**Background**

A builder of packing cells sells to food and household-goods packers. Sealed pouches arrive loose on a belt and must be lifted, turned and laid into trays. The builder needs a delta picking robot that hangs from the cell's portal over the belt. The cell provides guarding, camera, controller and vacuum.

**Goals**

- Cover a working circle of 1,100 mm, with the pickup point moving from 1,250 to 1,400 mm below the underside of the portal beams everywhere in it.
- Carry 3 kg at the tool flange.
- Make 120 picks a minute all day with 0.5 kg pouches: 25 mm up, 300 mm across, 25 mm down, and back.
- Turn the tool 360° each way, at 1,800°/s.
- Return to a taught point within 0.1 mm.
- Come with a vacuum tool for the pouches.
- Let a fitter renew worn joints at the line with hand tools, with the robot left hanging.

**Constraints**

- Volume: 300 robots a year.
- Portal: two parallel beams, 80 mm wide, centre lines 280 mm apart. Each has two M12 fixings, 310 mm apart on the front beam and 230 mm on the rear one. The robot may sit off-centre between them.
- Mass: at most 120 kg, with everything that hangs from the beams.
- Tool interface: ISO 9409-1-31.5-4-M5.
- Vacuum: 0.6 bar below atmosphere, through an 8 mm hose from the portal.
- Supply: three-phase 380 V, with 6.1 kW of motors in all.
- Environment: -10 to 50 °C, IP55, splashes and cleaning jets.

**Design reasoning**

## What the belt and the portal ask

The pickup point has to move 150 mm vertically over the whole 1,100 mm circle. The tool must stay level and turn, and 3 kg hangs on it. With platform, half the rods and half the turning shaft, I count 6 kg of moving mass.

A 350 mm path each way in 0.2 s needs 4 × 0.35 / 0.2² = 35 m/s². I size for 50 m/s².

The worst static place is the rim straight under one arm, where that arm carries practically all the weight.

## Arm lengths come from the rim

The shoulders sit 160 mm from the middle and 145 mm under the base's top. The wrists sit 60 mm from the tool axis. Each 400 mm upper arm swings from 24.5° above level to 73.5° below.

With 1,000 mm forearms, the arm opposite the rim point sets the lowest position: 384 + √(1,000² − 764²) = 1,029 mm under the shoulders. The highest is 1,000 − 166 = 834 mm. That leaves 195 mm of travel. The tool hangs 213 mm under the wrists and the mounting plate adds 25 mm, so the cup's lip covers 1,217 to 1,412 mm below the beams.

| Choice | Taken | Alternative | Why it loses |
|---|---|---|---|
| Forearm | 1,000 mm | 900 mm | 860 − 734 = 126 mm of travel, under the 150 asked |
| Tool rotation | motor in the head, telescopic shaft | motor on the platform | motor and reducer add 1.3 kg to the moving mass, against about 0.5 kg for half the shaft |
| Rod joints | open ball cups held by springs | rod ends | the rim skews a rod by asin(550/1,000) = 33°; common rod ends tilt about 15° |
| Forearm tube, 16 × 13 mm | carbon fibre, 91 g | steel | 460 g each, 2.2 kg more over six rods |

## Shoulders: three geared drives

Each shoulder has a 2 kW servo motor (6.37 N·m, 3,000 rpm) and a 20:1 planetary reducer. That gives 900°/s, about 120 N·m rated and 360 N·m peak.

- **Holding 3 kg at the rim:** 59 N × 0.4 m + 4 N·m for the arm = 28 N·m.
- **Lifting it at 50 m/s²:** 6 kg × 59.8 m/s² × 0.4 m = 144 N·m. Arm and rotor inertia take about 45 N·m (0.36 kg·m² × 125 rad/s²) and the arm's weight 4 N·m, so 193 N·m in all.
- **Moving it sideways at 50 m/s², at the rim opposite an arm:** 6 kg × 50 m/s² × 0.69 m (the lever through the slanted rods) = 207 N·m. With 15 N·m for weight and 37 N·m for inertia, that makes about 260 N·m.

The reducer is rated at 270 N·m. The controller therefore limits the drives to that in the picking cycle; the motor's full peak is for emergency braking only, subject to the reducer supplier's agreement.

The reducer's output bearings carry the arm directly. Eleven M6 screws on 63 mm hold the hub. At 9 kN each and a friction of 0.15 they grip 468 N·m.

The arm tube is 55 × 51 mm. At peak torque the elbow sees 900 N, and 290 mm away at the hub's mouth the stress is 261 N·m / 4,258 mm³ = 61 MPa.

## Rods that come off before they break

Each rod has a cup at both ends, pressed sideways onto a 16 mm ball. A spring unit near each end draws the two rods of a pair together. The spring gives 15.4 N/mm × 12 mm = 185 N, and about 160 N once the rods have bowed.

The seat runs out in a 5° cone. Rod force drives the ball out with F × tan 5°, so 160 N holds it up to about 1,800 N. Skew at the rim lowers that to an estimated 1,400 N, against an estimated 1,190 N from the drives at peak. In a crash the cup lets go before the tube buckles, at about 3.6 kN for a 200 GPa tube.

A spring unit can close by 4 mm before its plunger meets the plug. That covers rod bow, play and liner wear.

## Turning the tool through a moving distance

A 100 W servo with a 10:1 reducer gives 1,800°/s, 3 N·m rated and 9 N·m peak. It stands in a housing under the middle of the base.

Over the asked zone the distance between the shaft's two universal joints runs from 680 mm to √(830² + 550²) = 996 mm. That ratio of 1.46 suits a shaft of two halves. It gives 621 to 1,091 mm between buffers. The joints bend 50°, and the zone asks atan(550/680) = 39°.

Each half has two 16 mm carbon rods and a block that slides on the other half's rods. At peak torque and 39° of bend a joint's needle bearing sees up to 9 N·m / (36.5 mm × cos 39°) = 317 N.

## Heat inside closed covers

IP55 means closed covers, so the motors get no moving air. I estimate 85 W of loss per shoulder at 150 picks a minute. An aluminium bridge, 40 × 150 mm, leads it from the motor's upper flat into a rib of the base, and so to the portal. The 1.5 mm putty layer costs 85 × 0.0015 / (6 × 0.006) = 3.5 K. I expect the motor to run about 30 K over the room.

## Materials and processes at 300 a year

| Pieces | Material | Process and what it asks |
|---|---|---|
| Base | aluminium A356 | sand cast, then milled; drafted walls, three feet to hold it |
| Brackets, arm hubs, elbow heads, stop blocks, mounting plate | 6061-T6 | milled |
| Platform, sockets, forks, yokes, tool flange | 7075-T6 | milled or turned |
| Motor covers, lids | ABS | vacuum formed; draft and round corners |
| Arm, forearm and shaft tubes | carbon fibre | bought cut; bonded, arms and forearms in jigs that set the length |
| Ball studs, cross pins | stainless 420 | turned, hardened, ground |
| Liners, pivot bushes | acetal | turned, to hold their fits |
| Connector plates, hub caps, bearing retainer | 5052-H32 | laser cut |
| Cover seals | EPDM foam | die cut |

Motors, reducers, bearings, springy buffers, connectors, suction cup and hose fitting are bought.

## Leads stay in the head

No electric lead crosses a moving joint. Sockets stand on plates on top of the head, and short leads drop through windows in the base to the motors. Only the vacuum hose moves. It hangs in a free bow, follows one front rod under three ties, and ends on a sleeve that swivels round the tool stem.

## Assembly and service

1. Screw stop blocks and heat bridges under the base, then the tool-turning drive.
2. Build each shoulder with bracket, reducer, motor and arm on the bench; dowel and screw it under the base.
3. Fit lids, connector plates, covers and mounting plate.
4. Spread each rod pair over its balls, then fit the shaft, tool and hose.
5. Lower each arm onto an 8 mm setting pin and zero its encoder.

Spreading pliers take a rod pair off again. A drift through the back of the cup drives out a worn liner.

## Check against the brief

| Target | Verdict |
|---|---|
| 1,100 mm circle, 1,250 to 1,400 mm down | met: 1,217 to 1,412 mm at the worst place |
| 3 kg at the flange | met for holding: 28 of 120 N·m; full-speed moves ask about 260 of the reducer's 270 N·m, on an estimated inertia, so the acceleration allowed at the rim must be worked out, then tested |
| 120 picks a minute, all day | to be tested; in a room at 50 °C the motor would run at 50 + 30 = 80 °C, even at 150 picks, and its winding at a guess 25 K hotter, so 105 °C against the 155 °C of class F insulation. The motor's insulation class and its encoder's limit must still be checked; if the estimate is too low, the winding sensors will slow the cycle, which misses the rate, and the heat bridge must grow |
| 360° each way, 1,800°/s | met: 3,000 rpm / 10; the limit is in the controller, with no hard stop |
| 0.1 mm repeatability | to be tested; at the elbow it allows 0.1/400 rad, or 0.9 arcmin, of reducer lost motion; planetary reducers commonly have 1 to 3, so one with less must be specified |
| Vacuum tool for pouches | to be tested; 0.5 kg × 60 m/s² = 30 N against the cup's 95 N |
| Joints renewed at the line | met for the rod joints, with pliers and a drift; missed for the turning shaft: its bonded halves cannot be parted and are changed together, and its needle bearings need a press. A small hand-turned screw press must come with each robot; it isn't in the parts list yet, and the buyer must be asked if it counts as a hand tool. The two halves must be stocked as one ready-built shaft, which costs a whole shaft even when only its sliding bushes are worn |
| 120 kg | met: 103.5 kg |
| Portal, tool flange, hose | met: four M12, ISO 9409-1-31.5-4-M5, 8 mm fitting |
| 380 V, 6.1 kW | met for power: 3 × 2 kW + 0.1 kW; the cell's controller must turn the supply into 400, 230, 24 and 5 V |
| IP55, -10 to 50 °C | to be tested |

**Weak spots still open**

- The supplied cup holds 3 kg only up to 95/3 − 9.8 = 22 m/s² upward, with no margin. Heavy goods need another tool.
- A full-speed run into the upper buffers with a dead drive puts an estimated 20 kN on the reducer and about 25 kN on each bracket screw (20 kN × 57 / 11.5 / 4); class 8.8 would yield at 36.6 mm² × 640 MPa = 23 kN, so they must be class 10.9, which the parts list doesn't state yet. Their heads then press on the cast base with 25 kN / 69 mm² = 360 MPa and will dent it: wider seats with hardened washers must be drawn, and the reducer's supplier asked about the 20 kN. Reducer, screws and seats need inspection afterwards.
- A fast loaded run downward can bottom the rear buffers. Larger ones must be sized, or the speed near that end limited.
- The shaft's stroke is shorter than the arms' extreme positions ask, so the cell's controller must keep its length between 640 and 1,070 mm and its bend under 45°, in jogging too.

design.py (build123d, millimetres) builds the pieces and their assembly, and ends with product, the parts list, where each made piece names the folder of its shop programs. Its other words: bodies: what moves as one, the first standing still; joins: how the copies of a body hold; joints: a tree, each at 0 in the pose drawn; loops: pins that close a linkage; couples: gears, screws, belts and cables; springs: their two ends; cables: drawn only; order: each copy with the way it comes from, and how far; show: about six seconds of the product at work; stands: false if it is held, hung or bolted down; mounted: what a wall, door or bench holds; yearly: how many are made in a year; spec: the ratings, loads, sizes and flows of such a product; drives: what moves each axis; tools: tool points with their payload; tolerances: datums, sizes and fits that matter, by piece. Part 1 of 4:

FILE: design.py
"""Four-axis delta picking robot: 1,100 mm working diameter, 3 kg payload."""

import functools
import math

from build123d import *


# ---------------------------------------------------------------- linkage
AZIMUTHS = (-90, 30, 150)  # front, rear right and rear left limb
SHOULDER_R = 160
SHOULDER_DROP = 145
UPPER_ARM = 400
FOREARM = 1000
WRIST_R = 60
ROD_SPACING = 110
SWING = (-24.5, 73.5)  # from the horizontal, downward positive
PLATFORM_AT = (-30, 340, -1205)  # middle of the six wrist balls, from the mounting face
SHOULDER_RATIO = 20
ROTARY_RATIO = 10

# ---------------------------------------------------------------- threads and fits
PITCH = {3: 0.5, 4: 0.7, 5: 0.8, 6: 1, 8: 1.25, 12: 1.75}
TAP_DRILL = {3: 2.5, 4: 3.3, 5: 4.2, 6: 5, 8: 6.8, 12: 10.2}
CLEAR = {3: 3.4, 4: 4.5, 5: 5.5, 6: 6.6, 8: 9, 12: 13.5}
CAP_HEAD = {3: (5.5, 2.5), 4: (7, 3), 5: (8.5, 4), 6: (10, 5), 8: (13, 6), 12: (18, 10)}  # ISO 4762: head, key
BUTTON_KEY = {3: 2, 4: 2.5, 5: 3}  # ISO 7380
G14, G14_PITCH, G14_DRILL = 13.16, 1.337, 11.8  # ISO 228 G1/4
G18, G18_PITCH, G18_DRILL = 9.73, 0.907, 8.8  # ISO 228 G1/8
LEAD_IN = 0.5
PILOT_PLAY = 0.03
PRESS = 0.02  # seats of pressed pins and bearings are this much under
SLOT_PLAY = 2  # along the slot of a dowel that only clocks
BOND = 0.2  # room for epoxy, on the diameter
# Jigs set the links' lengths while the epoxy cures, and the tubes are cut 0.2 to 1 short for it: an upper arm is held by its pilot,
# dowel slot and stud seats (400 +-0.05); a rod by two master balls and its pivot bores, which clock the cups (1,000 +-0.05)
# Threads into metal are set with medium threadlocker, but for the earth screws, which have spring washers
# Pipe threads, the lids' windows, and the faces of brackets, rotary housing, rotary floor and hub caps, are set with liquid sealant

# ---------------------------------------------------------------- cover and lid
# A limb's frame: x outward, -y along the drive, z up from the mounting face.
COVER_IN, COVER_OUT = 2, 258
COVER_START, COVER_KNEE, COVER_END = 38, 155, 462
KNEE_ANGLE, KNEE_R = 30, 100  # the inner side turns away from the next arm
COVER_TOP = 38.5
NECK_DEPTH, NECK_R = 243, 25
BELLY_DEPTH, BELLY_R = 342, 116
BELLY_AT, BELLY_BLEND_R, BELLY_END_R = 315, 34, 136
COVER_WALL = 3
COVER_DRAFT = 2
COVER_SCREW_DROP = 49
COVER_SCREW_RUN = 220  # on each side
NECK_SCREW_DROPS = (85, 190)
FOAM, FOAM_SET, FOAM_DROP = 5, 3.55, 59.5  # the cover's seals: square section, squeezed, depth of the one on the lip
# Splashes that get under a lid run down the base's side onto the cover seal, and along it out at both sides of the bracket
DRAIN_AT, DRAIN_HOLE = (130, -318), 8  # the lowest point of the belly
LID_TOP, LID_HEIGHT = 3, 40
LID_WALL, LID_EDGE_R, LID_DRAFT = 2.5, 5.5, 3
LID_OVER = 2  # beyond the cover
LID_SCREWS = [(x, -y) for x in (70, 225) for y in (115, 270)]
LID_TRIM = (118, 88)  # the skirt ends beside the base's middle, in the next limb's frame

# ---------------------------------------------------------------- base and mounting plate
BASE_T, CAST_STOCK = 38, 3
DECK_TOP, DECK_UNDER, LIP_DEPTH, LAND_DEPTH = 8, 20, 64, 55.5
BASE_INSET, RIM = 5.5, 19  # from the cover's outline
LIP_START = 60
BAYS, BAY_R = ((75, 263), (277, COVER_END - RIM)), 15  # pockets under each lobe, with a rib between
SPINE_W, SPINE_CUT = 32, 63  # a rib over each motor leads its heat to the mounting seat; width of its milled face
TONGUE_END, TONGUE_SIDE, NOTCH_AT = 226, 55, 92
CENTRE_HOLE = 80
PAD_D = 18
MOUNT_HOLES = [(105, 10), (175, 10)]  # M12, 20 deep, two on each tongue
MOUNT_THREAD = 20
PLATE_W, PLATE_T = 355, 25
PLATE_L, PLATE_HOLE = 560, 150
PLATE_SINK = (26, 15)  # diameter, depth: washers and heads lie under the face that meets the beams
# The portal's two beams, up to 80 wide, lie along x. The rear one passes in front of the rear arms' swing, and both leave sockets and buttons free
FRAME_ROWS = ((310, -185), (230, 95))  # pitch and y of the two M12 under each beam
EARTH_AT = (60, -303)
FOOT_AT, FOOT_D, FOOT_DEPTH, FOOT_LEDGE = (77, -398), 18, 66, 41  # the casting is screwed to the mill's table through three feet

# ---------------------------------------------------------------- shoulder
# A drive's frame: z along the shoulder axis toward the arm, x outward, y down.
BRACKET_FRONT, BRACKET_T = 34, 23
BRACKET_GAP = 0.3  # inside the cover
BRACKET_SCREWS = (85, 130, 190, 235)
BRACKET_DOWELS, DOWEL_D, DOWEL_SEAT = (107, 213), 8, 12
BRACKET_SEAT = 18  # screw heads under the mounting face
REDUCER_PILOT, REDUCER_FLANGE, REDUCER_FLANGE_T, REDUCER_PCD = 110, 145, 8, 135  # frame 110
OUTPUT_D, OUTPUT_PCD, OUTPUT_FACE = 80, 63, 28  # ISO 9409-1-63
MOTOR_FACE, MOTOR_SQUARE, MOTOR_PILOT, MOTOR_PCD, MOTOR_SHAFT = 178, 100, 95, 115, 22
MOTOR_FLANGE_T, MOTOR_FRAME_L, BRAKE_L, ENCODER_L = 12, 165, 45, 38
BRIDGE_W, BRIDGE_L, BRIDGE_H, BRIDGE_RUN = 40, 150, 32, 250  # from the motor's upper flat to the base's spine, on thermal paste
BRIDGE_SCREWS, BRIDGE_SEAT = [(0, -5), (0, 55)], 9
PUTTY_T, PUTTY_SET = 2, 1.5  # free and squeezed; the putty flows, and so does not push the motor off line
BLOCK_ENDS, BLOCK_W, BLOCK_H, BLOCK_Y = (-84, 64), 80, 38, 7
BLOCK_SCREWS, BLOCK_SEAT = [(-30, -22), (-30, 22)], 12
# An arm that rises at full speed with 3 kg brings 183 J. The two front buffers take 185 J in 14 degrees (20 kN; the reducer is inspected
# afterwards); with the drive braking, 100 J and 10 kN are left to them. The rear two take 120 J in 20 degrees, and the braking drive as much again.
BUFFER_D, BUFFER_H, BUFFER_PLATE, BUFFER_STUD, BUFFER_PITCH = 32, 32, 1.5, 8, 33
STOP_GAP, NOSE_LEVER, TAIL_LEVER = 1, 85, 66  # degrees beyond the swing; levers of the front and the rear buffers
ZERO_PIN_D, ZERO_PIN_SEAT, ZERO_PIN_AT = 8, 12, 45  # the hub's lower flank lies on a setting pin when the arm is level

# ---------------------------------------------------------------- upper arm
HUB_R, ARM_W, ARM_CHAMFER = 60, 62, 1.5
HUB_NOSE, HUB_END, HUB_SEAT = 72, 110, 58
HUB_LAND, TAIL_REACH, HUB_FILLET = 35, 83, 10  # the nose's land meets the front buffers, the tail the rear ones
HUB_POCKET, HUB_WEB, HUB_SLOT = 98, 12, 7.5
CAP_D, CAP_T, CAP_PCD = 116, 1.9, 108
TUBE_D, TUBE_BORE, FERRULE_D = 55, 51, 60
ELBOW_R, ELBOW_BACK, ELBOW_END, ELBOW_CHAMFER = 14, 38, 74, 4.5
ELBOW_SEAT, RELIEF_ANGLE, RELIEF_R = 50, 30, 10
ELBOW_HOLLOW = (22, 30)  # diameter, depth
HUB_PIN_AT, ELBOW_PIN_AT, LOCK_PIN_D = 86, 62, 6
DRESS_SCREWS = (28, 42)  # along the hub's upper flank, for the clips that carry tool lines beside the arm
ELBOW_DRESS_SCREW = 42  # and along the elbow head's

# ---------------------------------------------------------------- forearm
BALL_D, BALL_NECK, STUD_HEX, STUD_HEX_H, STUD_THREAD = 16, 8, 17, 6, 14
STUD_PILOT, STUD_PILOT_L = 10, 3  # locates the ball and takes the shear off the thread
CUP_D, SOCKET_D, SOCKET_L, SOCKET_FLAT = 26, 17, 72, 22
SPIGOT_L, SOCKET_BORE = 28, 8
LINER_D, LINER_T, LINER_SEAT, LINER_HOLE = 19, 7, 16.1, 9  # the seat (H7) closes in its socket, to 0.01 to 0.07 over the ball (h5)
# The seat runs out in a slim cone, which reaches past the equator. The springs keep the ball in it up to 1,800 N along the rod, and up
# to 1,400 N at the 33 degrees of skew at the workspace's rim; the drives' peak puts at most 1,190 N on one rod. A crash wedges the cup off.
LINER_RAMP, LINER_LIP = 5, 1
LINER_GRIP, BARB, BARB_AT, BARB_L, DRIFT_HOLE = 0.08, 0.3, 2.5, 1.5, 11
ROD_D, ROD_BORE = 16, 13
TIE_AT = 52  # spring unit, from the balls
PIVOT_D, PIVOT_THREAD, PIVOT_BORE, PIVOT_BUSH_D, PIVOT_BUSH_L = 4, 5, 4.1, 6, 18
FORK_W, FORK_GAP, FORK_T, FORK_TIP, FORK_THROAT, FORK_BACK = 30, 18.4, 9, 5, 16, 25
# A spring unit can shorten by 4 before its plunger meets the plug: it takes up the rods' bow, the play and the liners' wear
BARREL_D, BARREL_L, BARREL_END = 22, 54, 2
BARREL_BORE, BARREL_THREAD, PLUG_L = 17, 18, 6  # M18 x 1
SPANNER, SPANNER_L = 20, 10  # flats on barrel and plug
PLUNGER_D, PLUNGER_HEAD, TIE_STUD = 8, 3, 8.5
SPANNER_HOLE = (2.5, 1.4)  # diameter, depth, in the plunger's head
SPRING_D, SPRING_WIRE, SPRING_COILS, SPRING_FREE, SPRING_FITTED = 16, 2.5, 9, 51, 39  # 185 N

# ---------------------------------------------------------------- axis 4
POT_D, POT_BOTTOM = 140, 238
POT_BORE, POT_RECESS, POT_PCD, POT_REGISTER = 120, 2, 130, 121
FLOOR_T, FLOOR_SPIGOT, POT_SEAT = 8, 3, 16
FLOOR_BOSS_D, FLOOR_BOSS_H = 82, 24  # lifts the reducer, so that the hub of its yoke lies inside the floor
GEAR_SQUARE, GEAR_L, GEAR_PILOT, GEAR_PCD, GEAR_THREAD = 60, 67, 56, 70, 13
# The reducer's crossed roller bearing bears 8 kN along the axis; three shoulders that stall against the shaft's buffers give 3.3 kN
GEAR_JOURNAL, GEAR_SPLIT, GEAR_BEARING_D, GEAR_BEARING_W = 25, 33, 41, 8
SERVO_SQUARE, SERVO_L, SERVO_PILOT, SERVO_PCD, SERVO_SHAFT = 40, 88, 30, 46, 8
SEAT_D, SEAT_L, KEY_W, KEY_L, KEY_SINK = 12, 19, 4, 16, 2.5  # DIN 6885
END_WASHER_D, END_WASHER_T, END_THREAD = 16, 3, 10  # an M4 screw draws each hub yoke against its shoulder; DIN 332 D
SET_SCREW_L = 16
UPPER_CROSS, LOWER_CROSS = 266, 66  # under the mounting face; above the wrist balls
YOKE_D, YOKE_THROAT, YOKE_BACK = 53, 27, 47
EAR_GAP, EAR_T, EAR_W = 24, 12.5, 18  # a joint bends 50 degrees; the workspace asks 41
NEEDLE_BORE, NEEDLE_CUP_D, NEEDLE_CUP_L, NEEDLE_WALL, NEEDLE_D, NEEDLES = 8, 12, 12, 0.5, 1.5, 15  # HK0812-2RS
NEEDLE_SEAL_W = 2  # a lip at each end keeps the grease in for life
CROSS_W, CROSS_T, CROSS_SEAT = 23.4, 12, 3
CROSS_STUD, CROSS_HEX, CROSS_HEX_H = 6, 13, 3  # M5
THRUST_D, THRUST_T, THRUST_PLAY = 16, 1, 0.1  # the washer also shields the outer seal from jets
# Half of the rods' fibre lies lengthwise (120 GPa) and half at 45 degrees: 3 N m winds the shaft up by 0.7 degrees at most, and its first mode is over 50 Hz
SHAFT_ROD_D, SHAFT_PCD, SHAFT_BOSS = 16, 40, 24
SHAFT_ROD_BORE, SHAFT_ROD_SEAT, ROD_PIN_D, ROD_PIN_AT = 12, 18, 3, 9
SHAFT_BUSH, BUSH_FLANGE_T, SLIDER_PLAY = 18, 1, 0.03  # the rods are bonded while they lie in the bushes, which aligns them
SHAFT_BUFFER = 8
SLIDER_D, SLIDER_T, SLIDER_AT, SLIDER_HOLE = 64, 16, 550, 18
LIGHTENING_D, LIGHTENING_PCD = 11, 48  # between the rods

# ---------------------------------------------------------------- platform and tool
PLATFORM_T, PLATFORM_REACH, PLATFORM_HUB, PLATFORM_HUB_DROP = 20, 72, 56, 25
PLATFORM_WINDOW = (40, 19, 44)  # middle, radial, across
# Two 6004 stand back to back, with a spacer between each pair of rings. The inner spacer is faced to the measured gap less 0.02, which
# sets the preload, so the locknut is tightened home (20 N m). 3 kg at the cup and the drives' peak put 3.9 kN on the lower one, which bears 5 kN.
BEARING_BORE, BEARING_D, BEARING_W, BEARING_SPLIT, BEARING_BALL, BEARING_CORNER = 20, 42, 12, 27, 6, 0.6
SPACER_L, SHOULDER_D, SHOULDER_HOLE = 8, 25, 36
LOCKNUT_D, LOCKNUT_FACE, LOCKNUT_T = 32, 26, 6  # KM4
TAB_WASHER_D, TAB_WASHER_T, TAB_W, TAB_ROOT, TAB_ANGLE, TABS = 36, 1, 3.8, 8.5, 25, 11  # MB4
TAB_SLOT_W, TAB_SLOT_FLOOR = 4, 8
RETAINER_D, RETAINER_T, RETAINER_PCD, RETAINER_HOLE = 62, 3.04, 51, 38
BEARING_NIP = 0.4  # the rings stand proud, so that the retainer clamps the shortest stack
FLANGE_DROP, FLANGE_BODY, FLANGE_TOP = 62, 46, 27
FLANGE_D, FLANGE_PCD, FLANGE_RECESS, FLANGE_DOWEL = 40, 31.5, 20, 5  # ISO 9409-1-31.5-4-M5
RECESS_DEPTH = 18
TOMMY_D, TOMMY_DROP = 10, 34
TOOL_PLATE_D, TOOL_PLATE_T = 46, 8
TOOL_PILOT_L, TOOL_DOWEL_SEAT = 13, 6.5
STEM_D, STEM_L, STEM_BORE, STEM_STUD = 20, 94, 6, 21
STEM_TOMMY_D, STEM_TOMMY_AT = 5, 12
PORT_AT, PORT_FLAT, SWIVEL_D, SWIVEL_L = 73, 20, 30, 26
# The sleeve runs on two sealed 6803 and does not touch the stem: narrow gaps seal the gallery, and the drag is about 0.01 N m
STEM_JOURNAL, SWIVEL_SEAT, SWIVEL_SEAT_L, SWIVEL_SPLIT = 17, 26, 5, 19.9
SWIVEL_GAP, SWIVEL_RECESS, GALLERY_D = 0.06, (23, 0.5), 14
CIRCLIP_T, CIRCLIP_ROOT, CIRCLIP_GROOVE = 1, 16.2, 1.1  # DIN 471
SUCTION_D, SUCTION_H, SUCTION_SHOULDER = 60, 49, 13
HOSE_D = 8
HOSE_TIES = (175, 490, 665)  # along the right front rod

# ---------------------------------------------------------------- connector plates
PANEL_AT, PANEL_L, PANEL_W, PANEL_R = (130, -365), 150, 110, 10
PANEL_T, PANEL_LAND, WINDOW_R = 3.04, 14, 6
GASKET_T, GASKET_SET = 1.5, 1.25  # free and squeezed
POWER_AT, SIGNAL_AT, BUTTON_AT, BOARD_AT = (-38, 20), (-20, -24), (-9, 2), (32, 0)
PANEL_EARTH, DISC_EARTH = (-52, -4, -90), (0, 28, 180)  # x, y and turn of each plate's ring terminal
POWER_THREAD, SIGNAL_THREAD, BUTTON_THREAD, SOCKET_TAIL = 20, 16, 16, 19
BOARD_W, BOARD_L, BOARD_T, BOARD_EDGE, STANDOFF_L, STANDOFF_HEX = 50, 74, 1.6, 4.5, 10, 5.5
BOARD_PLUGS = ((-12, -20), (12, -20), (-12, 20))  # feed, brake coil, button
LARGE_PLUG, SMALL_PLUG = (30, 34, 28), (14, 18, 14)  # width, length, height
DISC_D, DISC_PCD, DISC_SOCKETS = 112, 98, ((-18, 0), (18, 0))

# ---------------------------------------------------------------- worked out from the above
UP, DOWN = (Align.CENTER, Align.CENTER, Align.MIN), (Align.CENTER, Align.CENTER, Align.MAX)
MOUNT_Z = FLANGE_DROP + TOOL_PLATE_T + STEM_L + SUCTION_H - PLATFORM_AT[2]  # the cup's lip is at z = 0
BRACKET_BACK = BRACKET_FRONT + BRACKET_T
BRACKET_MID = BRACKET_FRONT + BRACKET_T / 2
STUD_REACH = (ROD_SPACING - ARM_W) / 2
TUBE_L = UPPER_ARM - HUB_SEAT - ELBOW_SEAT
POT_L = POT_BOTTOM - FLOOR_T - BASE_T + POT_RECESS
GEAR_FACE = POT_BOTTOM - FLOOR_BOSS_H
SPINE_FACE = SHOULDER_DROP - MOTOR_SQUARE / 2 - PUTTY_SET - BRIDGE_H
STOP_UP, STOP_DOWN = SWING[0] - STOP_GAP, SWING[1] + STOP_GAP
TAIL_FACE = SHOULDER_DROP - BASE_T - BLOCK_H - BUFFER_H
BEARING_TOP = PLATFORM_T / 2 + BEARING_NIP
BEARING_FLOOR = BEARING_TOP - 2 * BEARING_W - SPACER_L
PLUNGER_L = ROD_SPACING - 2 * FORK_BACK - BARREL_L + SPRING_FITTED
SWIVEL_SHOULDER, CIRCLIP_TOP = (side * (SWIVEL_L / 2 + 0.1) - PORT_AT for side in (1, -1))
NECK_SEAL_END = COVER_START + FOAM
SHAFT_ROD_L = SLIDER_AT + SLIDER_T - YOKE_BACK + SHAFT_ROD_SEAT
STUD_SHOULDER, STUD_SEAT, STUD_HOLE = -STUD_REACH - STUD_PILOT_L, STUD_PILOT_L + 1, STUD_PILOT_L + STUD_THREAD + 2
EAR_FACE = EAR_GAP / 2 + EAR_T
JOURNAL_L = EAR_FACE + THRUST_PLAY + THRUST_T - CROSS_W / 2 + CROSS_SEAT
GEAR_SHOULDER = GEAR_FACE - UPPER_CROSS + YOKE_BACK


def tan(degrees):
    return math.tan(math.radians(degrees))


def polar(radius, degrees):
    return radius * math.cos(math.radians(degrees)), radius * math.sin(math.radians(degrees))


def bolt_circle(d, count, start=0):
    return [polar(d / 2, start + 360 * k / count) for k in range(count)]


def thrice(points):
    """Points of one limb's frame, for all three limbs."""
    return [(*tuple(Vector(*p[:2]).rotate(Axis.Z, a))[:2], *p[2:]) for a in (0, 120, 240) for p in points]


def corners(length, width, *radius):
    return [(x * length / 2, y * width / 2, *radius) for x, y in ((-1, -1), (1, -1), (1, 1), (-1, 1))]


def tangent_angle(radius, point, side):
    """Where the tangent from a point touches a circle about the origin."""
    return math.degrees(math.atan2(point[1], point[0]) + side * math.acos(radius / math.hypot(*point)))


PANEL_SCREWS = corners(PANEL_L - PANEL_LAND, PANEL_W - PANEL_LAND) + [(0, s * (PANEL_W - PANEL_LAND) / 2) for s in (-1, 1)]
BOARD_HOLES = corners(BOARD_W - 2 * BOARD_EDGE, BOARD_L - 2 * BOARD_EDGE)
DISC_SCREWS = bolt_circle(DISC_PCD, 6)
POT_SCREWS = bolt_circle(POT_PCD, 6, 30)
REDUCER_SCREWS = bolt_circle(REDUCER_PCD, 8, 22.5)
OUTPUT_DOWEL, *OUTPUT_SCREWS = bolt_circle(OUTPUT_PCD, 12)
MOTOR_SCREWS = bolt_circle(MOTOR_PCD, 4, 45)
CAP_SCREWS = bolt_circle(CAP_PCD, 4, 45)
GEAR_SCREWS = bolt_circle(GEAR_PCD, 4, 45)
SERVO_SCREWS = bolt_circle(SERVO_PCD, 2, 45)
BONDED_RODS, SLIDING_RODS = bolt_circle(SHAFT_PCD, 2, 45), bolt_circle(SHAFT_PCD, 2, -45)
LIGHTENING_HOLES = bolt_circle(LIGHTENING_PCD, 4)
RETAINER_SCREWS = bolt_circle(RETAINER_PCD, 3, 60)
FLANGE_SCREWS, FLANGE_PIN = bolt_circle(FLANGE_PCD, 4, 45), (FLANGE_PCD / 2, 0)
FLANK_ANGLE = tangent_angle(HUB_R, (HUB_NOSE, HUB_LAND), 1)
ELBOW_ANGLE = tangent_angle(ELBOW_R, (-ELBOW_BACK, ARM_W / 2), -1)


# ---------------------------------------------------------------- sketches and features
def outline(points, plane=Plane.XY):
    """A closed outline through corners (x, y), or (x, y, radius) where they are rounded."""
    with BuildSketch(plane) as sketch:
        with BuildLine():
            Polyline([p[:2] for p in points], close=True)
        make_face()
        for x, y, radius in (p for p in points if len(p) > 2):
            fillet(sketch.vertices().sort_by_distance((x, y, 0))[0], radius)
    return sketch.sketch


def half_section(*points):
    """The section of a round piece about z, through (radius, z)."""
    return outline(points, Plane.XZ)


def stepped(*steps, bore=0):
    """The section of a stepped round piece: (diameter, from z, to z) for each step, end to end."""
    return half_section((bore / 2, steps[0][1]), *[(d / 2, z) for d, *ends in steps for z in ends], (bore / 2, steps[-1][2]))


def facing(point, normal):
    return Plane(point, z_dir=normal).location


def on_top(points, z):
    return [Pos(x, y, z) for x, y in points]


def underneath(points, z):
    return [Pos(x, y, z) * Rot(180, 0, 0) for x, y in points]


def drill_depth(d, thread):
    return thread + 3 * PITCH[d]


def drilled(mouths, d, depth):
    """Blind holes that end in the drill's point."""
    with BuildPart(mode=Mode.PRIVATE) as hole:
        revolve(half_section((0, 0), (d / 2, 0), (d / 2, -depth), (0, -depth - 0.3 * d)), Axis.Z)
    with Locations(*mouths):
        add(hole.part, mode=Mode.SUBTRACT)


def bored(mouths, d, depth, lead_in=0):
    """Holes with a flat floor, or through ones."""
    with Locations(*mouths):
        Cylinder(d / 2, depth, align=DOWN, mode=Mode.SUBTRACT)
        if lead_in:
            Cone(d / 2, d / 2 + lead_in, lead_in, align=DOWN, mode=Mode.SUBTRACT)


def tapped(mouths, d, thread):
    drilled(mouths, TAP_DRILL[d], drill_depth(d, thread))
    bored(mouths, d, thread)


def dowel_slot(mouth, d):
    with BuildSketch(Plane(mouth.position, x_dir=(1, 0, 0), z_dir=Plane(mouth).z_dir)) as sketch:
        SlotOverall(d + SLOT_PLAY, d)
    return sketch.sketch


def hexagon(across_flats, z):
    with BuildSketch(Plane.XY.offset(z)) as sketch:
        RegularPolygon(across_flats / 2, 6, major_radius=False)
    return sketch.sketch


def key_outline(z):
    """A parallel key at the floor of its keyway, on the +y side of a yoke's seat."""
    with BuildSketch(Plane((0, SEAT_D / 2 - KEY_SINK, z), x_dir=(0, 0, 1), z_dir=(0, 1, 0))) as sketch:
        SlotOverall(KEY_L, KEY_W)
    return sketch.sketch


# ---------------------------------------------------------------- covers
def lean(depth):
    """How far the cover's walls have drawn in at this depth."""
    return (depth - COVER_TOP) * tan(COVER_DRAFT)


def inner_side(run, inset):
    """x of the cover's inner side at its rim."""
    radius = KNEE_R - inset
    short = max(COVER_KNEE + KNEE_R * tan(KNEE_ANGLE / 2) - run, 0)
    on_arc = min(short, polar(radius, KNEE_ANGLE)[1])
    return COVER_IN + KNEE_R - math.sqrt(radius**2 - on_arc**2) + (short - on_arc) * tan(KNEE_ANGLE)


def keel(run, inset):
    """Depth of the cover's lowest line: flat under the reducer, then two arcs down to the belly."""
    length, drop = BELLY_AT - COVER_KNEE, BELLY_DEPTH - NECK_DEPTH
    radii = (length**2 + drop**2) / (2 * drop)
    blend, past = BELLY_BLEND_R + inset, max(run - COVER_KNEE, 0)
    if past < blend * length / radii:
        return NECK_DEPTH - inset + blend - math.sqrt(blend**2 - past**2)
    return BELLY_DEPTH - inset - (radii - blend) + math.sqrt((radii - blend) ** 2 - (length - past) ** 2)


def cover_corners(run, inset, top):
    """The cover's cross-section: (x, depth) at the rim and (x, depth, radius) at the bottom."""
    depth, inner, outer = keel(run, inset), inner_side(run, inset), COVER_OUT - inset
    radius = NECK_R - inset + (BELLY_R - NECK_R) * (depth + inset - NECK_DEPTH) / (BELLY_DEPTH - NECK_DEPTH)
    return [(inner + lean(top), top), (inner + lean(depth), depth, radius), (outer - lean(depth), depth, radius), (outer - lean(top), top)]


def cover_section(run, inset, top):
    return outline(cover_corners(run, inset, top), Plane((0, -run, 0), x_dir=(1, 0, 0), z_dir=(0, 1, 0)))


@functools.cache
def cover_form(inset=0, top=COVER_TOP, start=COVER_START):
    """The cover as a solid, or the room inside it."""
    blend_runs = range(COVER_KNEE - 30, BELLY_AT + 1, 10)
    end, bottom, under = COVER_END - inset, BELLY_DEPTH - inset, BELLY_DEPTH + 10
    with BuildPart() as form:
        side_view = [(-BELLY_AT, -top), (lean(top) - end, -top), (lean(bottom) - end, -bottom, BELLY_END_R - inset), (-BELLY_AT, -bottom)]
        extrude(outline(side_view, Plane.YZ), COVER_END, both=True)
        end_view = [(COVER_IN + inset + lean(z), -z) for z in (top, under)] + [(COVER_OUT - inset - lean(z), -z) for z in (under, top)]
        extrude(outline(end_view, Plane.XZ), 2 * COVER_END, both=True, mode=Mode.INTERSECT)
        sides = form.faces().sort_by(Axis.X)
        fillet([e for side in (sides[0], sides[-1]) for e in side.edges() if e.center().Z < -top - 1 and e.center().Y < -BELLY_AT - 1], BELLY_R - inset)
        loft([cover_section(run, inset, top) for run in blend_runs])
        loft([cover_section(run, inset, top) for run in (start, blend_runs[0])])
    return form.part


def lip_screw_seats():
    """Where the cover is screwed to the base's lip."""
    z, shift, dip = -COVER_SCREW_DROP, lean(COVER_SCREW_DROP), -tan(COVER_DRAFT)
    sides = [facing((x - side * shift, -COVER_SCREW_RUN, z), (side, 0, dip)) for x, side in ((COVER_OUT, 1), (COVER_IN, -1))]
    return sides + [facing(((COVER_IN + COVER_OUT) / 2, shift - COVER_END, z), (0, -1, dip))]


def neck_screw_seats():
    """Where the cover is screwed to the bracket's edge."""
    return [facing((COVER_OUT - lean(z), -(NECK_SEAL_END + BRACKET_BACK) / 2, -z), (1, 0, -tan(COVER_DRAFT))) for z in NECK_SCREW_DROPS]


DRAIN = Pos(*DRAIN_AT, -BELLY_DEPTH) * Rot(180, 0, 0)


def make_motor_cover():
    with BuildPart() as cover:
        add(cover_form())
        add(cover_form(COVER_WALL, COVER_TOP - 10, COVER_START - 10), mode=Mode.SUBTRACT)
        bored([seat * Pos(0, 0, 1) for seat in lip_screw_seats() + neck_screw_seats()], CLEAR[5], COVER_WALL + 2)  # wide, so that the shell can grow
        bored([DRAIN * Pos(0, 0, 1)], DRAIN_HOLE, COVER_WALL + 2)
    return cover.part


def make_drain_valve():
    """Snaps into the cover. Its slit lets condensate out and the room breathe, and shuts against jets."""
    neck, inside = DRAIN_HOLE / 2 + 0.1, -COVER_WALL
    with BuildPart() as valve:
        revolve(half_section((0, 1.5), (neck + 2.5, 1.5, 1), (neck + 2.5, 0), (neck, 0), (neck, inside), (neck + 0.6, inside), (neck - 0.5, inside - 1), (2.5, inside - 1), (2.5, 0), (0, 1)), Axis.Z)
        Box(4, 0.1, 2, align=UP, mode=Mode.SUBTRACT)
    return valve.part


def knee_line(inset):
    """How far a lobe's slanted side lies from the next arm's plane."""
    cos, sin = polar(1, KNEE_ANGLE)
    return COVER_IN * cos + COVER_KNEE * sin + inset


def lobe_corners(inset):
    """A lobe from its knee round its end."""
    inner, outer, end = COVER_IN + inset, COVER_OUT - inset, inset - COVER_END
    return [(inner, -COVER_KNEE - inset * tan(KNEE_ANGLE / 2), KNEE_R - inset), (inner, end, BELLY_R - inset), (outer, end, BELLY_R - inset)]


def lid_form(inset=0, depth=LID_HEIGHT):
    """The lid as it is formed, closed at both ends, or the room inside it."""
    edge = inset - LID_OVER
    with BuildPart() as form:
        plan = outline([*lobe_corners(edge), (COVER_OUT - edge, 0, 15), (inner_side(0, edge), 0, 15)], Plane.XY.offset(-LID_TOP - inset))
        extrude(plan, depth - inset, dir=(0, 0, -1), taper=-LID_DRAFT)
        fillet(form.faces().sort_by(Axis.Z)[-1].edges(), LID_EDGE_R - inset)
    return form.part


def lid_trim():
    """What is routed away beside the base's middle."""
    along, across = LID_TRIM
    return outline([(-40, 40), (along, 40), (along, across, 8), (-40, across)], Plane.XY.rotated((0, 0, -120)))


def panel_outline(grow=0, at=(0, 0), z=0):
    return outline(corners(PANEL_L + 2 * grow, PANEL_W + 2 * grow, max(PANEL_R + grow, WINDOW_R)), Plane((*at, z)))


def make_lid():
    with BuildPart() as lid:
        add(lid_form())
        add(lid_form(LID_WALL, LID_HEIGHT + 5), mode=Mode.SUBTRACT)
        split(bisect_by=Plane.XZ.offset(COVER_START))
        extrude(lid_trim(), 2 * LID_HEIGHT, both=True, mode=Mode.SUBTRACT)
        extrude(panel_outline(2, PANEL_AT), 10, both=True, mode=Mode.SUBTRACT)  # round the connector boss
        bored(on_top(LID_SCREWS, 0), CLEAR[5], 10)
    return lid.part


# ---------------------------------------------------------------- base
def base_inset(depth):
    """How far the base's drafted side lies inside the cover's rim."""
    return BASE_INSET + (depth - DECK_TOP) * tan(COVER_DRAFT)


def underside_outline():
    """A third of the flat underside, from a lobe's lip to the next one's."""
    far = knee_line(base_inset(BASE_T + CAST_STOCK))
    return outline([(-10, -LIP_START), (COVER_OUT + 10, -LIP_START), (COVER_OUT + 10, far), (-10, far)], Plane.XY.offset(-BASE_T - CAST_STOCK))


def bay_corners():
    """The pockets under a lobe: one on each side of the spine, and one beyond the rib."""
    (near, rib), (beyond, far) = BAYS
    inner, outer, left, right, end = COVER_IN + RIM, COVER_OUT - RIM, SHOULDER_R - SPINE_W / 2, SHOULDER_R + SPINE_W / 2, BELLY_R - RIM
    return ([(inner_side(near, RIM), -near, BAY_R), lobe_corners(RIM)[0], (inner, -rib, BAY_R), (left, -rib, BAY_R), (left, -near, BAY_R)],
            [(right, -near, BAY_R), (right, -rib, BAY_R), (outer, -rib, BAY_R), (outer, -near, BAY_R)],
            [(inner, -beyond, BAY_R), (inner, -far, end), (outer, -far, end), (outer, -beyond, BAY_R)])


def base_casting(stock=0):
    """The three-lobed base, with stock on its underside and this much on top. The mould parts at the deck."""
    deck, knee = Plane.XY.offset(-DECK_TOP), knee_line(BASE_INSET)
    tongue = [(TONGUE_END, -BRACKET_FRONT, 8), (TONGUE_END, TONGUE_SIDE, 10), (NOTCH_AT, TONGUE_SIDE, 12), (NOTCH_AT, knee, 12)]
    seat = [(POT_D / 2 + 3, 3 - BRACKET_FRONT, 10), (TONGUE_END - 3, 3 - BRACKET_FRONT, 8), (TONGUE_END - 3, TONGUE_SIDE - 3, 7), (TONGUE_SIDE + 11, TONGUE_SIDE - 3, 10)]
    with BuildPart() as base:
        extrude(outline(thrice([*lobe_corners(BASE_INSET), (COVER_OUT - BASE_INSET, -BRACKET_FRONT, 4), *tongue]), deck), LIP_DEPTH - DECK_TOP, dir=(0, 0, -1), taper=COVER_DRAFT)
        extrude(outline(thrice(seat), deck), DECK_TOP + stock, dir=(0, 0, 1), taper=3)
        with BuildSketch(deck):
            Circle(CENTRE_HOLE / 2)
        extrude(amount=LIP_DEPTH, both=True, taper=-3, mode=Mode.SUBTRACT)
        with BuildPart(mode=Mode.PRIVATE) as bosses:
            extrude(panel_outline(0.5, PANEL_AT, -DECK_TOP), DECK_TOP + stock, dir=(0, 0, 1), taper=3)
            with BuildSketch(deck):
                with Locations(*LID_SCREWS):
                    Circle(PAD_D / 2)
            extrude(amount=DECK_TOP - LID_TOP - LID_WALL + stock, taper=3)
            middle = COVER_WALL + lean(DECK_TOP) + PAD_D / 2
            with BuildSketch(deck):  # lands under the cover's screws
                with Locations((COVER_OUT - middle, -COVER_SCREW_RUN), (COVER_IN + middle, -COVER_SCREW_RUN), ((COVER_IN + COVER_OUT) / 2, middle - COVER_END)):
                    RectangleRounded(PAD_D, PAD_D, 3)
            extrude(amount=LAND_DEPTH - DECK_TOP, dir=(0, 0, -1), taper=COVER_DRAFT)
        with BuildPart(mode=Mode.PRIVATE) as hollows:
            for bay in bay_corners():
                extrude(outline(bay, Plane.XY.offset(-DECK_UNDER)), LIP_DEPTH, dir=(0, 0, -1), taper=-3)
            with BuildSketch(Plane((*EARTH_AT, -BASE_T - stock))):  # boss of the earth screw
                Circle(PAD_D / 2)
            extrude(amount=BASE_T, taper=-3, mode=Mode.SUBTRACT)
            with BuildSketch(Plane((*FOOT_AT, -FOOT_DEPTH))):
                Circle(FOOT_D / 2)
            extrude(amount=FOOT_DEPTH, taper=-3, mode=Mode.SUBTRACT)
            fillet(hollows.edges().group_by(Axis.Z)[-1], 5)
            with BuildPart() as underside:
                extrude(underside_outline(), LIP_DEPTH, dir=(0, 0, -1), taper=-COVER_DRAFT)
                if stock:  # the roots of the lips are cast round and milled square
                    fillet(underside.edges().group_by(Axis.Z)[-1].filter_by(Axis.X), 2.5)
            (x, y, radius), *rest = window = corners(PANEL_L - 2 * PANEL_LAND - 1, PANEL_W - 2 * PANEL_LAND - 1, WINDOW_R)
            for points, way in ((window, 1), ([(x, y + FOOT_LEDGE, radius), (x + FOOT_LEDGE, y, radius), *rest], -1)):  # cable window, with a ledge over the foot
                extrude(outline(points, Plane((*PANEL_AT, -DECK_TOP))), DECK_UNDER, dir=(0, 0, way), taper=-3)
        with PolarLocations(0, 3):
            add(bosses.part)
        fillet([e for face in base.faces().filter_by(Plane.XY) if abs(face.center().Z + DECK_TOP) < 0.1 for root in face.inner_wires() for e in root.edges()], 2.5)
        for turn in (0, 120, 240):
            add(hollows.part, rotation=(0, 0, turn), mode=Mode.SUBTRACT)
        with BuildSketch(Plane.XY.offset(-FOOT_DEPTH)):  # the feet stand proud of the lips
            with Locations(*thrice([FOOT_AT])):
                Circle(FOOT_D / 2)
        extrude(amount=FOOT_DEPTH - LIP_DEPTH, taper=-3)
    return base.part


BASE_BRACKET_HOLES = thrice([(x, -BRACKET_MID) for x in BRACKET_SCREWS])
BASE_DOWEL_HOLES = thrice([(x, -BRACKET_MID) for x in BRACKET_DOWELS])
BASE_PANEL_HOLES = thrice([(PANEL_AT[0] + x, PANEL_AT[1] + y) for x, y in PANEL_SCREWS]) + DISC_SCREWS
BASE_BLOCK_HOLES = thrice([(SHOULDER_R + x, BLOCK_Y + y) for x, y in BLOCK_SCREWS])
BASE_BRIDGE_HOLES = thrice([(SHOULDER_R + x, y - BRIDGE_RUN) for x, y in BRIDGE_SCREWS])


def base_lip_mouths():
    return [Rot(0, 0, turn) * seat * Pos(0, 0, -COVER_WALL) for turn in (0, 120, 240) for seat in lip_screw_seats()]


def make_base():
    with BuildPart() as base:
        add(base_casting())
        for turn in (0, 120, 240):
            extrude(underside_outline().rotate(Axis.Z, turn), CAST_STOCK, dir=(0, 0, 1), mode=Mode.SUBTRACT)
        with BuildSketch(Plane.XY.offset(-SPINE_FACE)):  # seats of the heat bridges
            with PolarLocations(0, 3), Locations((SHOULDER_R, -BRIDGE_RUN)):
                SlotCenterToCenter(BRIDGE_L, SPINE_CUT, rotation=90)
        extrude(amount=SPINE_FACE - LIP_DEPTH, mode=Mode.SUBTRACT)
        tapped(underneath(BASE_BRIDGE_HOLES, -SPINE_FACE), 8, 20)
        bored(on_top(thrice([FOOT_AT]), -DECK_TOP), CLEAR[6], FOOT_DEPTH)
        tapped(on_top(thrice(MOUNT_HOLES), 0), 12, MOUNT_THREAD)
        tapped(on_top(BASE_PANEL_HOLES, 0), 4, 10)
        tapped(on_top(thrice(LID_SCREWS), -LID_TOP - LID_WALL), 4, 9)
        bored(on_top(BASE_BRACKET_HOLES, 0), CLEAR[8], BASE_T)
        bored(on_top(BASE_BRACKET_HOLES, 0), 15, BRACKET_SEAT)
        bored(on_top(POT_SCREWS, 0), CLEAR[4], BASE_T)
        bored(on_top(POT_SCREWS, 0), 8, POT_SEAT)
        bored(underneath([(0, 0)], -BASE_T), POT_D + 0.1, POT_RECESS)
        drilled(underneath(BASE_DOWEL_HOLES, -BASE_T), DOWEL_D - PRESS, DOWEL_SEAT)
        tapped(underneath(BASE_BLOCK_HOLES, -BASE_T), 8, 16)
        tapped(underneath(thrice([EARTH_AT]), -BASE_T), 4, 11)
        tapped([mouth * Pos(0, 0, 1) for mouth in base_lip_mouths()], 4, 10)
    return base.part


def cover_seal_corners():
    """Inside and outside of the foam ring on a lobe's lip. A nose on each side passes the bracket and presses on the neck seal."""
    inset, front = base_inset(FOAM_DROP), LIP_START + base_inset(FOAM_DROP) - base_inset(BASE_T + CAST_STOCK)
    edge, tip = inner_side(COVER_START, COVER_WALL + 2), COVER_START + FOAM_SET
    inside = [(inner_side(front, inset), -front), *lobe_corners(inset), (COVER_OUT - inset, -front)]
    nose = [(edge, FOAM - front), (edge, -tip), (inner_side(tip, inset - FOAM), -tip)]
    lobe = [(x, y, radius + lean(FOAM_DROP)) for x, y, radius in lobe_corners(inset - FOAM)]
    outer = COVER_OUT - inset
    return inside, [*nose, *lobe, (outer + FOAM, -tip), (outer, -tip), (outer, FOAM - front)]


def make_cover_seal():
    inside, outside = cover_seal_corners()
    with BuildPart() as seal:
        extrude(outline(outside), FOAM, dir=(0, 0, 1))
        extrude(outline(inside), FOAM, dir=(0, 0, 1), mode=Mode.SUBTRACT)
    return seal.part


PLATE_HOLES = [tuple(Vector(p).rotate(Axis.Z, AZIMUTHS[0]))[:2] for p in thrice(MOUNT_HOLES)]
FRAME_HOLES = [(side * pitch / 2, y) for pitch, y in FRAME_ROWS for side in (-1, 1)]


def make_mounting_plate():
    with BuildPart() as plate:
        extrude(outline(corners(PLATE_W, PLATE_L, 6)), PLATE_T)
        bored([Pos(0, 0, PLATE_T)], PLATE_HOLE, PLATE_T)
        bored(on_top(PLATE_HOLES, PLATE_T), CLEAR[12], PLATE_T)
        bored(on_top(PLATE_HOLES, PLATE_T), *PLATE_SINK)
        bored(on_top(FRAME_HOLES, PLATE_T), 12, PLATE_T)
    return plate.part


# ---------------------------------------------------------------- shoulder
DRIVE_IN_LIMB = Pos(SHOULDER_R, 0, -SHOULDER_DROP) * Rot(-90, 0, 0)
# To zero an encoder, the fitter puts an 8 h6 pin in this hole, releases the brake and lowers the arm onto it; the pin then comes out.
ZERO_HOLE = Rot(0, 0, FLANK_ANGLE) * Pos(HUB_R + ZERO_PIN_D / 2, -ZERO_PIN_AT, -BRACKET_FRONT)


def bracket_sketch(section):
    return outline([(x - SHOULDER_R, depth - SHOULDER_DROP, *radius) for x, depth, *radius in section], Plane.XY.offset(-BRACKET_BACK))


def bracket_outline(gap, top=BASE_T):
    return bracket_sketch(cover_corners(COVER_START, COVER_WALL + gap, top))


def bracket_rim():
    """Close inside the cover, but for a notch that takes the cover seal's outer nose."""
    floor, run_out, wall = FOAM_DROP + FOAM + 1, NECK_SCREW_DROPS[0] - 9, COVER_OUT - COVER_WALL
    notch = [(wall - BRACKET_GAP - lean(run_out), run_out), (wall - FOAM_SET - lean(floor), floor, 10), (wall - FOAM_SET - lean(BASE_T), BASE_T)]
    return bracket_sketch(cover_corners(COVER_START, COVER_WALL + BRACKET_GAP, BASE_T)[:-1] + notch)


def bracket_top(places):
    return [facing((x - SHOULDER_R, BASE_T - SHOULDER_DROP, -BRACKET_MID), (0, -1, 0)) for x in places]


def bracket_side():
    return [DRIVE_IN_LIMB.inverse() * seat * Pos(0, 0, -COVER_WALL) for seat in neck_screw_seats()]


def make_reducer_bracket():
    with BuildPart() as bracket:
        extrude(bracket_rim(), BRACKET_BACK - NECK_SEAL_END, dir=(0, 0, 1))
        extrude(bracket_outline(FOAM_SET), BRACKET_T, dir=(0, 0, 1))  # stepped back for the neck seal
        bored(underneath([(0, 0)], -BRACKET_BACK), REDUCER_PILOT, BRACKET_T, LEAD_IN)
        bored([Pos(0, 0, -BRACKET_FRONT)], REDUCER_PILOT, 1, LEAD_IN)
        tapped(underneath(REDUCER_SCREWS, -BRACKET_BACK), 5, 14)
        tapped(bracket_top(BRACKET_SCREWS), 8, 22)
        hole, slot = bracket_top(BRACKET_DOWELS)
        drilled([hole], DOWEL_D, DOWEL_SEAT + 2)
        extrude(dowel_slot(slot, DOWEL_D), -DOWEL_SEAT - 2, mode=Mode.SUBTRACT)
        tapped(bracket_side(), 4, 9)
        drilled([ZERO_HOLE], ZERO_PIN_D, ZERO_PIN_SEAT)
    return bracket.part


def make_neck_seal():
    """It ends level with the top of the cover seal, so that no water stands there."""
    with BuildPart() as seal:
        extrude(bracket_outline(FOAM_SET - FOAM, FOAM_DROP - FOAM / 2), FOAM, dir=(0, 0, 1))
        extrude(bracket_outline(FOAM_SET), FOAM, dir=(0, 0, 1), mode=Mode.SUBTRACT)
    return seal.part


def make_heat_bridge():
    with BuildPart() as bridge:
        Box(BRIDGE_W, BRIDGE_L, BRIDGE_H, align=DOWN)
        bored(underneath(BRIDGE_SCREWS, -BRIDGE_H), CLEAR[8], BRIDGE_H)
        bored(underneath(BRIDGE_SCREWS, -BRIDGE_H), 15, BRIDGE_SEAT)
    return bridge.part


def make_thermal_pad():
    with BuildPart() as pad:
        Box(BRIDGE_W, BRIDGE_L, PUTTY_T, align=DOWN)
    return pad.part


# The front buffers stand on a slope, square to the raised arm
BLOCK_SLOPE = Pos(0, 0, BASE_T - SHOULDER_DROP) * Rot(0, STOP_UP, 0) * Pos(NOSE_LEVER, 0, HUB_LAND + BUFFER_H)
BUFFER_ROW = [side * BUFFER_PITCH / 2 - BLOCK_Y for side in (-1, 1)]
FRONT_BUFFERS = BLOCK_SLOPE * underneath([(0, y) for y in BUFFER_ROW], 0)
REAR_BUFFERS = underneath([(-TAIL_LEVER, y) for y in BUFFER_ROW], -BLOCK_H)


def block_outline():
    rear, front = BLOCK_ENDS
    return outline(corners(front - rear, BLOCK_W, 6), Plane(((front + rear) / 2, 0, 0)))


def make_stop_block():
    with BuildPart() as block:
        extrude(block_outline(), -BLOCK_H)
        split(bisect_by=Plane(BLOCK_SLOPE))
        bored(underneath(BLOCK_SCREWS, -BLOCK_H), CLEAR[8], BLOCK_H)
        bored(underneath(BLOCK_SCREWS, -BLOCK_H), 15, BLOCK_SEAT)
        tapped(REAR_BUFFERS, 6, BUFFER_STUD + 2)
        bored(FRONT_BUFFERS, 6, 2 * BUFFER_STUD)  # M6, through
    return block.part


# The bought drive: planetary reducer and brake servo motor
MOTOR_CLAMP = facing((17, 7, 18 - MOTOR_FACE), (0, 1, 0))
CLAMP_ACCESS = MOTOR_CLAMP * Pos(0, 0, MOTOR_SQUARE / 2 - MOTOR_CLAMP.position.Y)


def clamp_hole(seat, d):
    """For the screw across a hub's slit, which lies in the plane y = 0."""
    bored([seat * Pos(0, 0, 4 * d)], CAP_HEAD[d][0] + 0.5, 4 * d)
    bored([seat], CLEAR[d], seat.position.Y)
    bored([seat], d, 6 * d)

def make_reducer_housing():
    back = -BRACKET_BACK - REDUCER_FLANGE_T
    with BuildPart() as housing:
        revolve(stepped((REDUCER_PILOT - PILOT_PLAY, -45, -BRACKET_BACK), (REDUCER_FLANGE, -BRACKET_BACK, back), (120, back, -112), (96, -112, -140)), Axis.Z)
        extrude(outline(corners(MOTOR_SQUARE, MOTOR_SQUARE, 8), Plane.XY.offset(-MOTOR_FACE)), MOTOR_FACE - 140)  # motor adaptor
        bored([CLAMP_ACCESS], 12, MOTOR_SQUARE / 2)  # plugged, for the key of the clamp screw
        bored([Pos(0, 0, -45)], 100, 55)
        for d, depth in ((MOTOR_PILOT, 6), (56, 36), (44.1, 80)):
            bored(underneath([(0, 0)], -MOTOR_FACE), d, depth)
        bored(on_top(REDUCER_SCREWS, -BRACKET_BACK), CLEAR[5], REDUCER_FLANGE_T)
        bored(underneath(MOTOR_SCREWS, -MOTOR_FACE), 8, 18)
    return housing.part


def make_reducer_output():
    with BuildPart() as output:
        revolve(stepped((OUTPUT_D - PILOT_PLAY, -OUTPUT_FACE, -98)), Axis.Z)
        chamfer(output.edges().sort_by(Axis.Z)[-1], LEAD_IN)
        bored([Pos(0, 0, -OUTPUT_FACE)], 40, 8)
        bored(underneath([(0, 0)], -98), 20.2, 18.5)  # the sun reaches into the carrier
        bored(on_top(OUTPUT_SCREWS, -OUTPUT_FACE), 6, 12)
        bored(on_top([OUTPUT_DOWEL], -OUTPUT_FACE), 6, 7)
    return output.part


def make_reducer_input():
    with BuildPart() as sun:
        revolve(stepped((20, -80, -122), (44, -122, -144), (50, -144, 8 - MOTOR_FACE)), Axis.Z)
        bored(underneath([(0, 0)], -MOTOR_FACE), MOTOR_SHAFT, 47)
        with Locations((MOTOR_SHAFT, 0, -MOTOR_FACE)):
            Box(2 * MOTOR_SHAFT, 1.5, 30, align=UP, mode=Mode.SUBTRACT)  # slit of the clamp hub
        clamp_hole(MOTOR_CLAMP, 6)
    return sun.part


def motor_frame(z):
    with BuildSketch(Plane.XY.offset(z)) as sketch:
        RegularPolygon(MOTOR_SQUARE / 2, 8, major_radius=False, rotation=22.5)
    return sketch.sketch


def make_motor_housing():
    with BuildPart() as housing:
        extrude(outline(corners(MOTOR_SQUARE, MOTOR_SQUARE, 8)), -MOTOR_FLANGE_T)
        extrude(motor_frame(0), -MOTOR_FRAME_L)
        Cylinder((MOTOR_PILOT - PILOT_PLAY) / 2, 5, align=UP)
        revolve(stepped((26, 5, -2), (52, -2, -17), (90, -17, 15 - MOTOR_FRAME_L), (52, 15 - MOTOR_FRAME_L, -MOTOR_FRAME_L)), Axis.Z, mode=Mode.SUBTRACT)
        bored(on_top(MOTOR_SCREWS, 0), CLEAR[8], MOTOR_FLANGE_T)
    return housing.part


def make_motor_rotor():
    with BuildPart() as rotor:
        revolve(stepped((MOTOR_SHAFT, 45, 5), (25, 5, -35), (52, -35, -132), (25, -132, -205), (10, -205, -235)), Axis.Z)
    return rotor.part


def make_motor_brake():
    with BuildPart() as brake:
        extrude(motor_frame(0), -BRAKE_L)
        chamfer(brake.faces().sort_by(Axis.Z)[0].edges(), 2)
        Hole(13)
    return brake.part


def make_motor_encoder():
    with BuildPart() as encoder:
        Cylinder(40, ENCODER_L, align=DOWN)
        fillet(encoder.edges().sort_by(Axis.Z)[0], 5)
        with Locations((-MOTOR_SQUARE / 4, 0, -5)):
            Box(MOTOR_SQUARE / 2, 24, 24, align=DOWN)  # socket for the lead's plug
        bored([Pos()], 11, 28)
    return encoder.part


def make_plug(width, length, height):
    """A keyed angle plug on a motor's socket; its lead leaves along +x."""
    with BuildPart() as plug:
        extrude(outline(corners(width, width, width / 5)), height)
        with Locations(facing((0, 0, height / 2), (1, 0, 0))):
            Cylinder(0.4 * min(width, height), length, align=UP)
    return plug.part


# ---------------------------------------------------------------- upper arm
def hub_outline():
    """The tail is drawn as it stands when it meets its buffers."""
    tail, root = (-TAIL_REACH, -TAIL_FACE), Vector(-math.sqrt(HUB_R**2 - TAIL_FACE**2), -TAIL_FACE)
    nose = [(HUB_END, HUB_LAND), (HUB_NOSE, HUB_LAND, HUB_FILLET), polar(HUB_R, FLANK_ANGLE)]
    with BuildSketch() as sketch:
        Circle(HUB_R)
        add(outline([(x, -y, *radius) for x, y, *radius in reversed(nose)] + nose))
        add(outline([(0, -TAIL_FACE), polar(HUB_R, tangent_angle(HUB_R, tail, -1)), (*tail, 5)]), rotation=-STOP_DOWN)
        fillet(sketch.vertices().sort_by_distance(root.rotate(Axis.Z, -STOP_DOWN))[0], HUB_FILLET)
    return sketch.sketch


def dress_mouths():
    return [Rot(0, 0, -FLANK_ANGLE) * facing((HUB_R, along, 0), (1, 0, 0)) for along in DRESS_SCREWS]


def across_tube(x):
    return on_top([(x, 0)], ARM_W / 2)


def make_arm_hub():
    with BuildPart() as hub:
        extrude(hub_outline(), ARM_W / 2, both=True)
        chamfer([e for e in hub.edges() if abs(e.center().Z) > 1], ARM_CHAMFER)
        bored([facing((HUB_END, 0, 0), (1, 0, 0))], TUBE_D + BOND, HUB_END - HUB_SEAT, LEAD_IN)
        bored([Pos(0, 0, ARM_W / 2)], HUB_POCKET, ARM_W / 2 + OUTPUT_FACE - HUB_WEB)
        bored(underneath([(0, 0)], -ARM_W / 2), OUTPUT_D, ARM_W / 2 - OUTPUT_FACE, LEAD_IN)
        bored(on_top(OUTPUT_SCREWS, 0), CLEAR[6], ARM_W)
        extrude(dowel_slot(Pos(*OUTPUT_DOWEL, -OUTPUT_FACE), 6), HUB_SLOT, mode=Mode.SUBTRACT)  # blind, to keep the dowel in
        tapped(on_top(CAP_SCREWS, ARM_W / 2), 3, 7)
        tapped(dress_mouths(), 4, 7.5)
        bored(across_tube(HUB_PIN_AT), LOCK_PIN_D + 0.1, ARM_W)
    return hub.part


def make_hub_cap():
    with BuildPart() as cap:
        Cylinder(CAP_D / 2, CAP_T, align=UP)
        bored(on_top(CAP_SCREWS, CAP_T), CLEAR[3], CAP_T)
    return cap.part


def make_arm_tube():
    # Bought plain; its cross holes are drilled through hub and elbow head once they are bonded
    with BuildPart() as tube:
        with BuildSketch(Plane.YZ):
            Circle(TUBE_D / 2)
            Circle(TUBE_BORE / 2, mode=Mode.SUBTRACT)
        extrude(amount=TUBE_L)
        bored(across_tube(HUB_PIN_AT - HUB_SEAT) + across_tube(UPPER_ARM - ELBOW_PIN_AT - HUB_SEAT), LOCK_PIN_D + 0.1, ARM_W)
    return tube.part


ELBOW_STUDS = [turn * Pos(0, 0, ARM_W / 2) for turn in (Pos(), Rot(180, 0, 0))]
ELBOW_DRESS = Rot(0, 0, -ELBOW_ANGLE) * facing((ELBOW_R, -ELBOW_DRESS_SCREW, 0), (1, 0, 0))


def elbow_outline(end=ELBOW_END):
    """The forearm's side is cut back, so that the spring unit passes when the elbow folds and the rods skew."""
    half = ARM_W / 2
    relief = [(0, ELBOW_R), (-ELBOW_BACK, ELBOW_R, RELIEF_R), (-ELBOW_BACK - (half - ELBOW_R) * tan(RELIEF_ANGLE), half)]
    with BuildSketch() as sketch:
        Circle(ELBOW_R)
        add(outline([*relief, (-end, half), (-end, -half), (-ELBOW_BACK, -half), polar(ELBOW_R, -ELBOW_ANGLE)]))
    return sketch.sketch


def stud_seats(mouths):
    tapped(mouths, 8, STUD_HOLE)
    drilled(mouths, STUD_PILOT, STUD_SEAT)


def make_elbow_head():
    with BuildPart() as head:
        extrude(elbow_outline(), ARM_W / 2, both=True)
        chamfer([e for e in head.edges() if abs(e.center().Z) > 1 and e.center().X > 1 - ELBOW_END], ELBOW_CHAMFER)
        mouth = facing((-ELBOW_END, 0, 0), (-1, 0, 0))
        with BuildSketch(Plane(mouth)):  # the ferrule is milled round
            Circle(ARM_W)
            Circle(FERRULE_D / 2, mode=Mode.SUBTRACT)
        extrude(amount=ELBOW_BACK - ELBOW_END, mode=Mode.SUBTRACT)
        bored([mouth], TUBE_D + BOND, ELBOW_END - ELBOW_SEAT, LEAD_IN)
        bored([mouth], ELBOW_HOLLOW[0], ELBOW_END - ELBOW_SEAT + ELBOW_HOLLOW[1])
        stud_seats(ELBOW_STUDS)
        tapped([ELBOW_DRESS], 4, 7.5)
        bored(across_tube(-ELBOW_PIN_AT), LOCK_PIN_D + 0.1, ARM_W)
    return head.part


# ---------------------------------------------------------------- forearm
def stud_end(d, z, length, pitch=None):
    """The section of a threaded end that points down from a shoulder at z: relief, thread and chamfer."""
    depth = 0.7 * (pitch or PITCH[d])
    root, relief = d / 2 - depth, 1.6 if depth < 0.8 else 2.5
    return [(root, z), (root, z - relief), (d / 2, z - relief), (d / 2, z - length + depth), (root, z - length), (0, z - length)]


def ball_on(section, d):
    """A section with a ball at the origin, blended into its neck."""
    with BuildSketch(Plane.XZ) as sketch:
        Circle(d / 2)
        Rectangle(d, d, align=(Align.MIN, Align.CENTER), mode=Mode.INTERSECT)
        add(outline(section))
        fillet(sketch.vertices().sort_by_distance((section[1][0], -math.sqrt(d * d / 4 - section[1][0] ** 2), 0))[0], 2.5)
    return sketch.sketch


def stud_section(stock=0):
    neck, collar, rim, pilot = BALL_NECK / 2, STUD_HEX_H - STUD_REACH, STUD_HEX / 2 + 1.5, (STUD_PILOT - PILOT_PLAY) / 2
    return ball_on([(0, 0), (neck, 0), (neck, collar + 6, 2.5), (rim, collar), (rim, -STUD_REACH), (pilot, -STUD_REACH), (pilot, STUD_SHOULDER),
                    *stud_end(8, STUD_SHOULDER, STUD_THREAD)], BALL_D + 2 * stock)


def make_ball_stud():
    with BuildPart() as stud:
        revolve(stud_section(), Axis.Z)
        extrude(hexagon(STUD_HEX, 0), 2 * STUD_REACH, both=True, mode=Mode.INTERSECT)
    return stud.part


def socket_section():
    spigot, end = (ROD_BORE - BOND) / 2, -SOCKET_L - SPIGOT_L
    return ball_on([(0, 0), (SOCKET_D / 2, 0), (SOCKET_D / 2, -SOCKET_L), (spigot, -SOCKET_L), (spigot, end + LEAD_IN), (spigot - LEAD_IN, end), (0, end)], CUP_D)


BARB_GROOVE = (LINER_D + 2 * BARB + 0.2, BARB_L + 0.1)
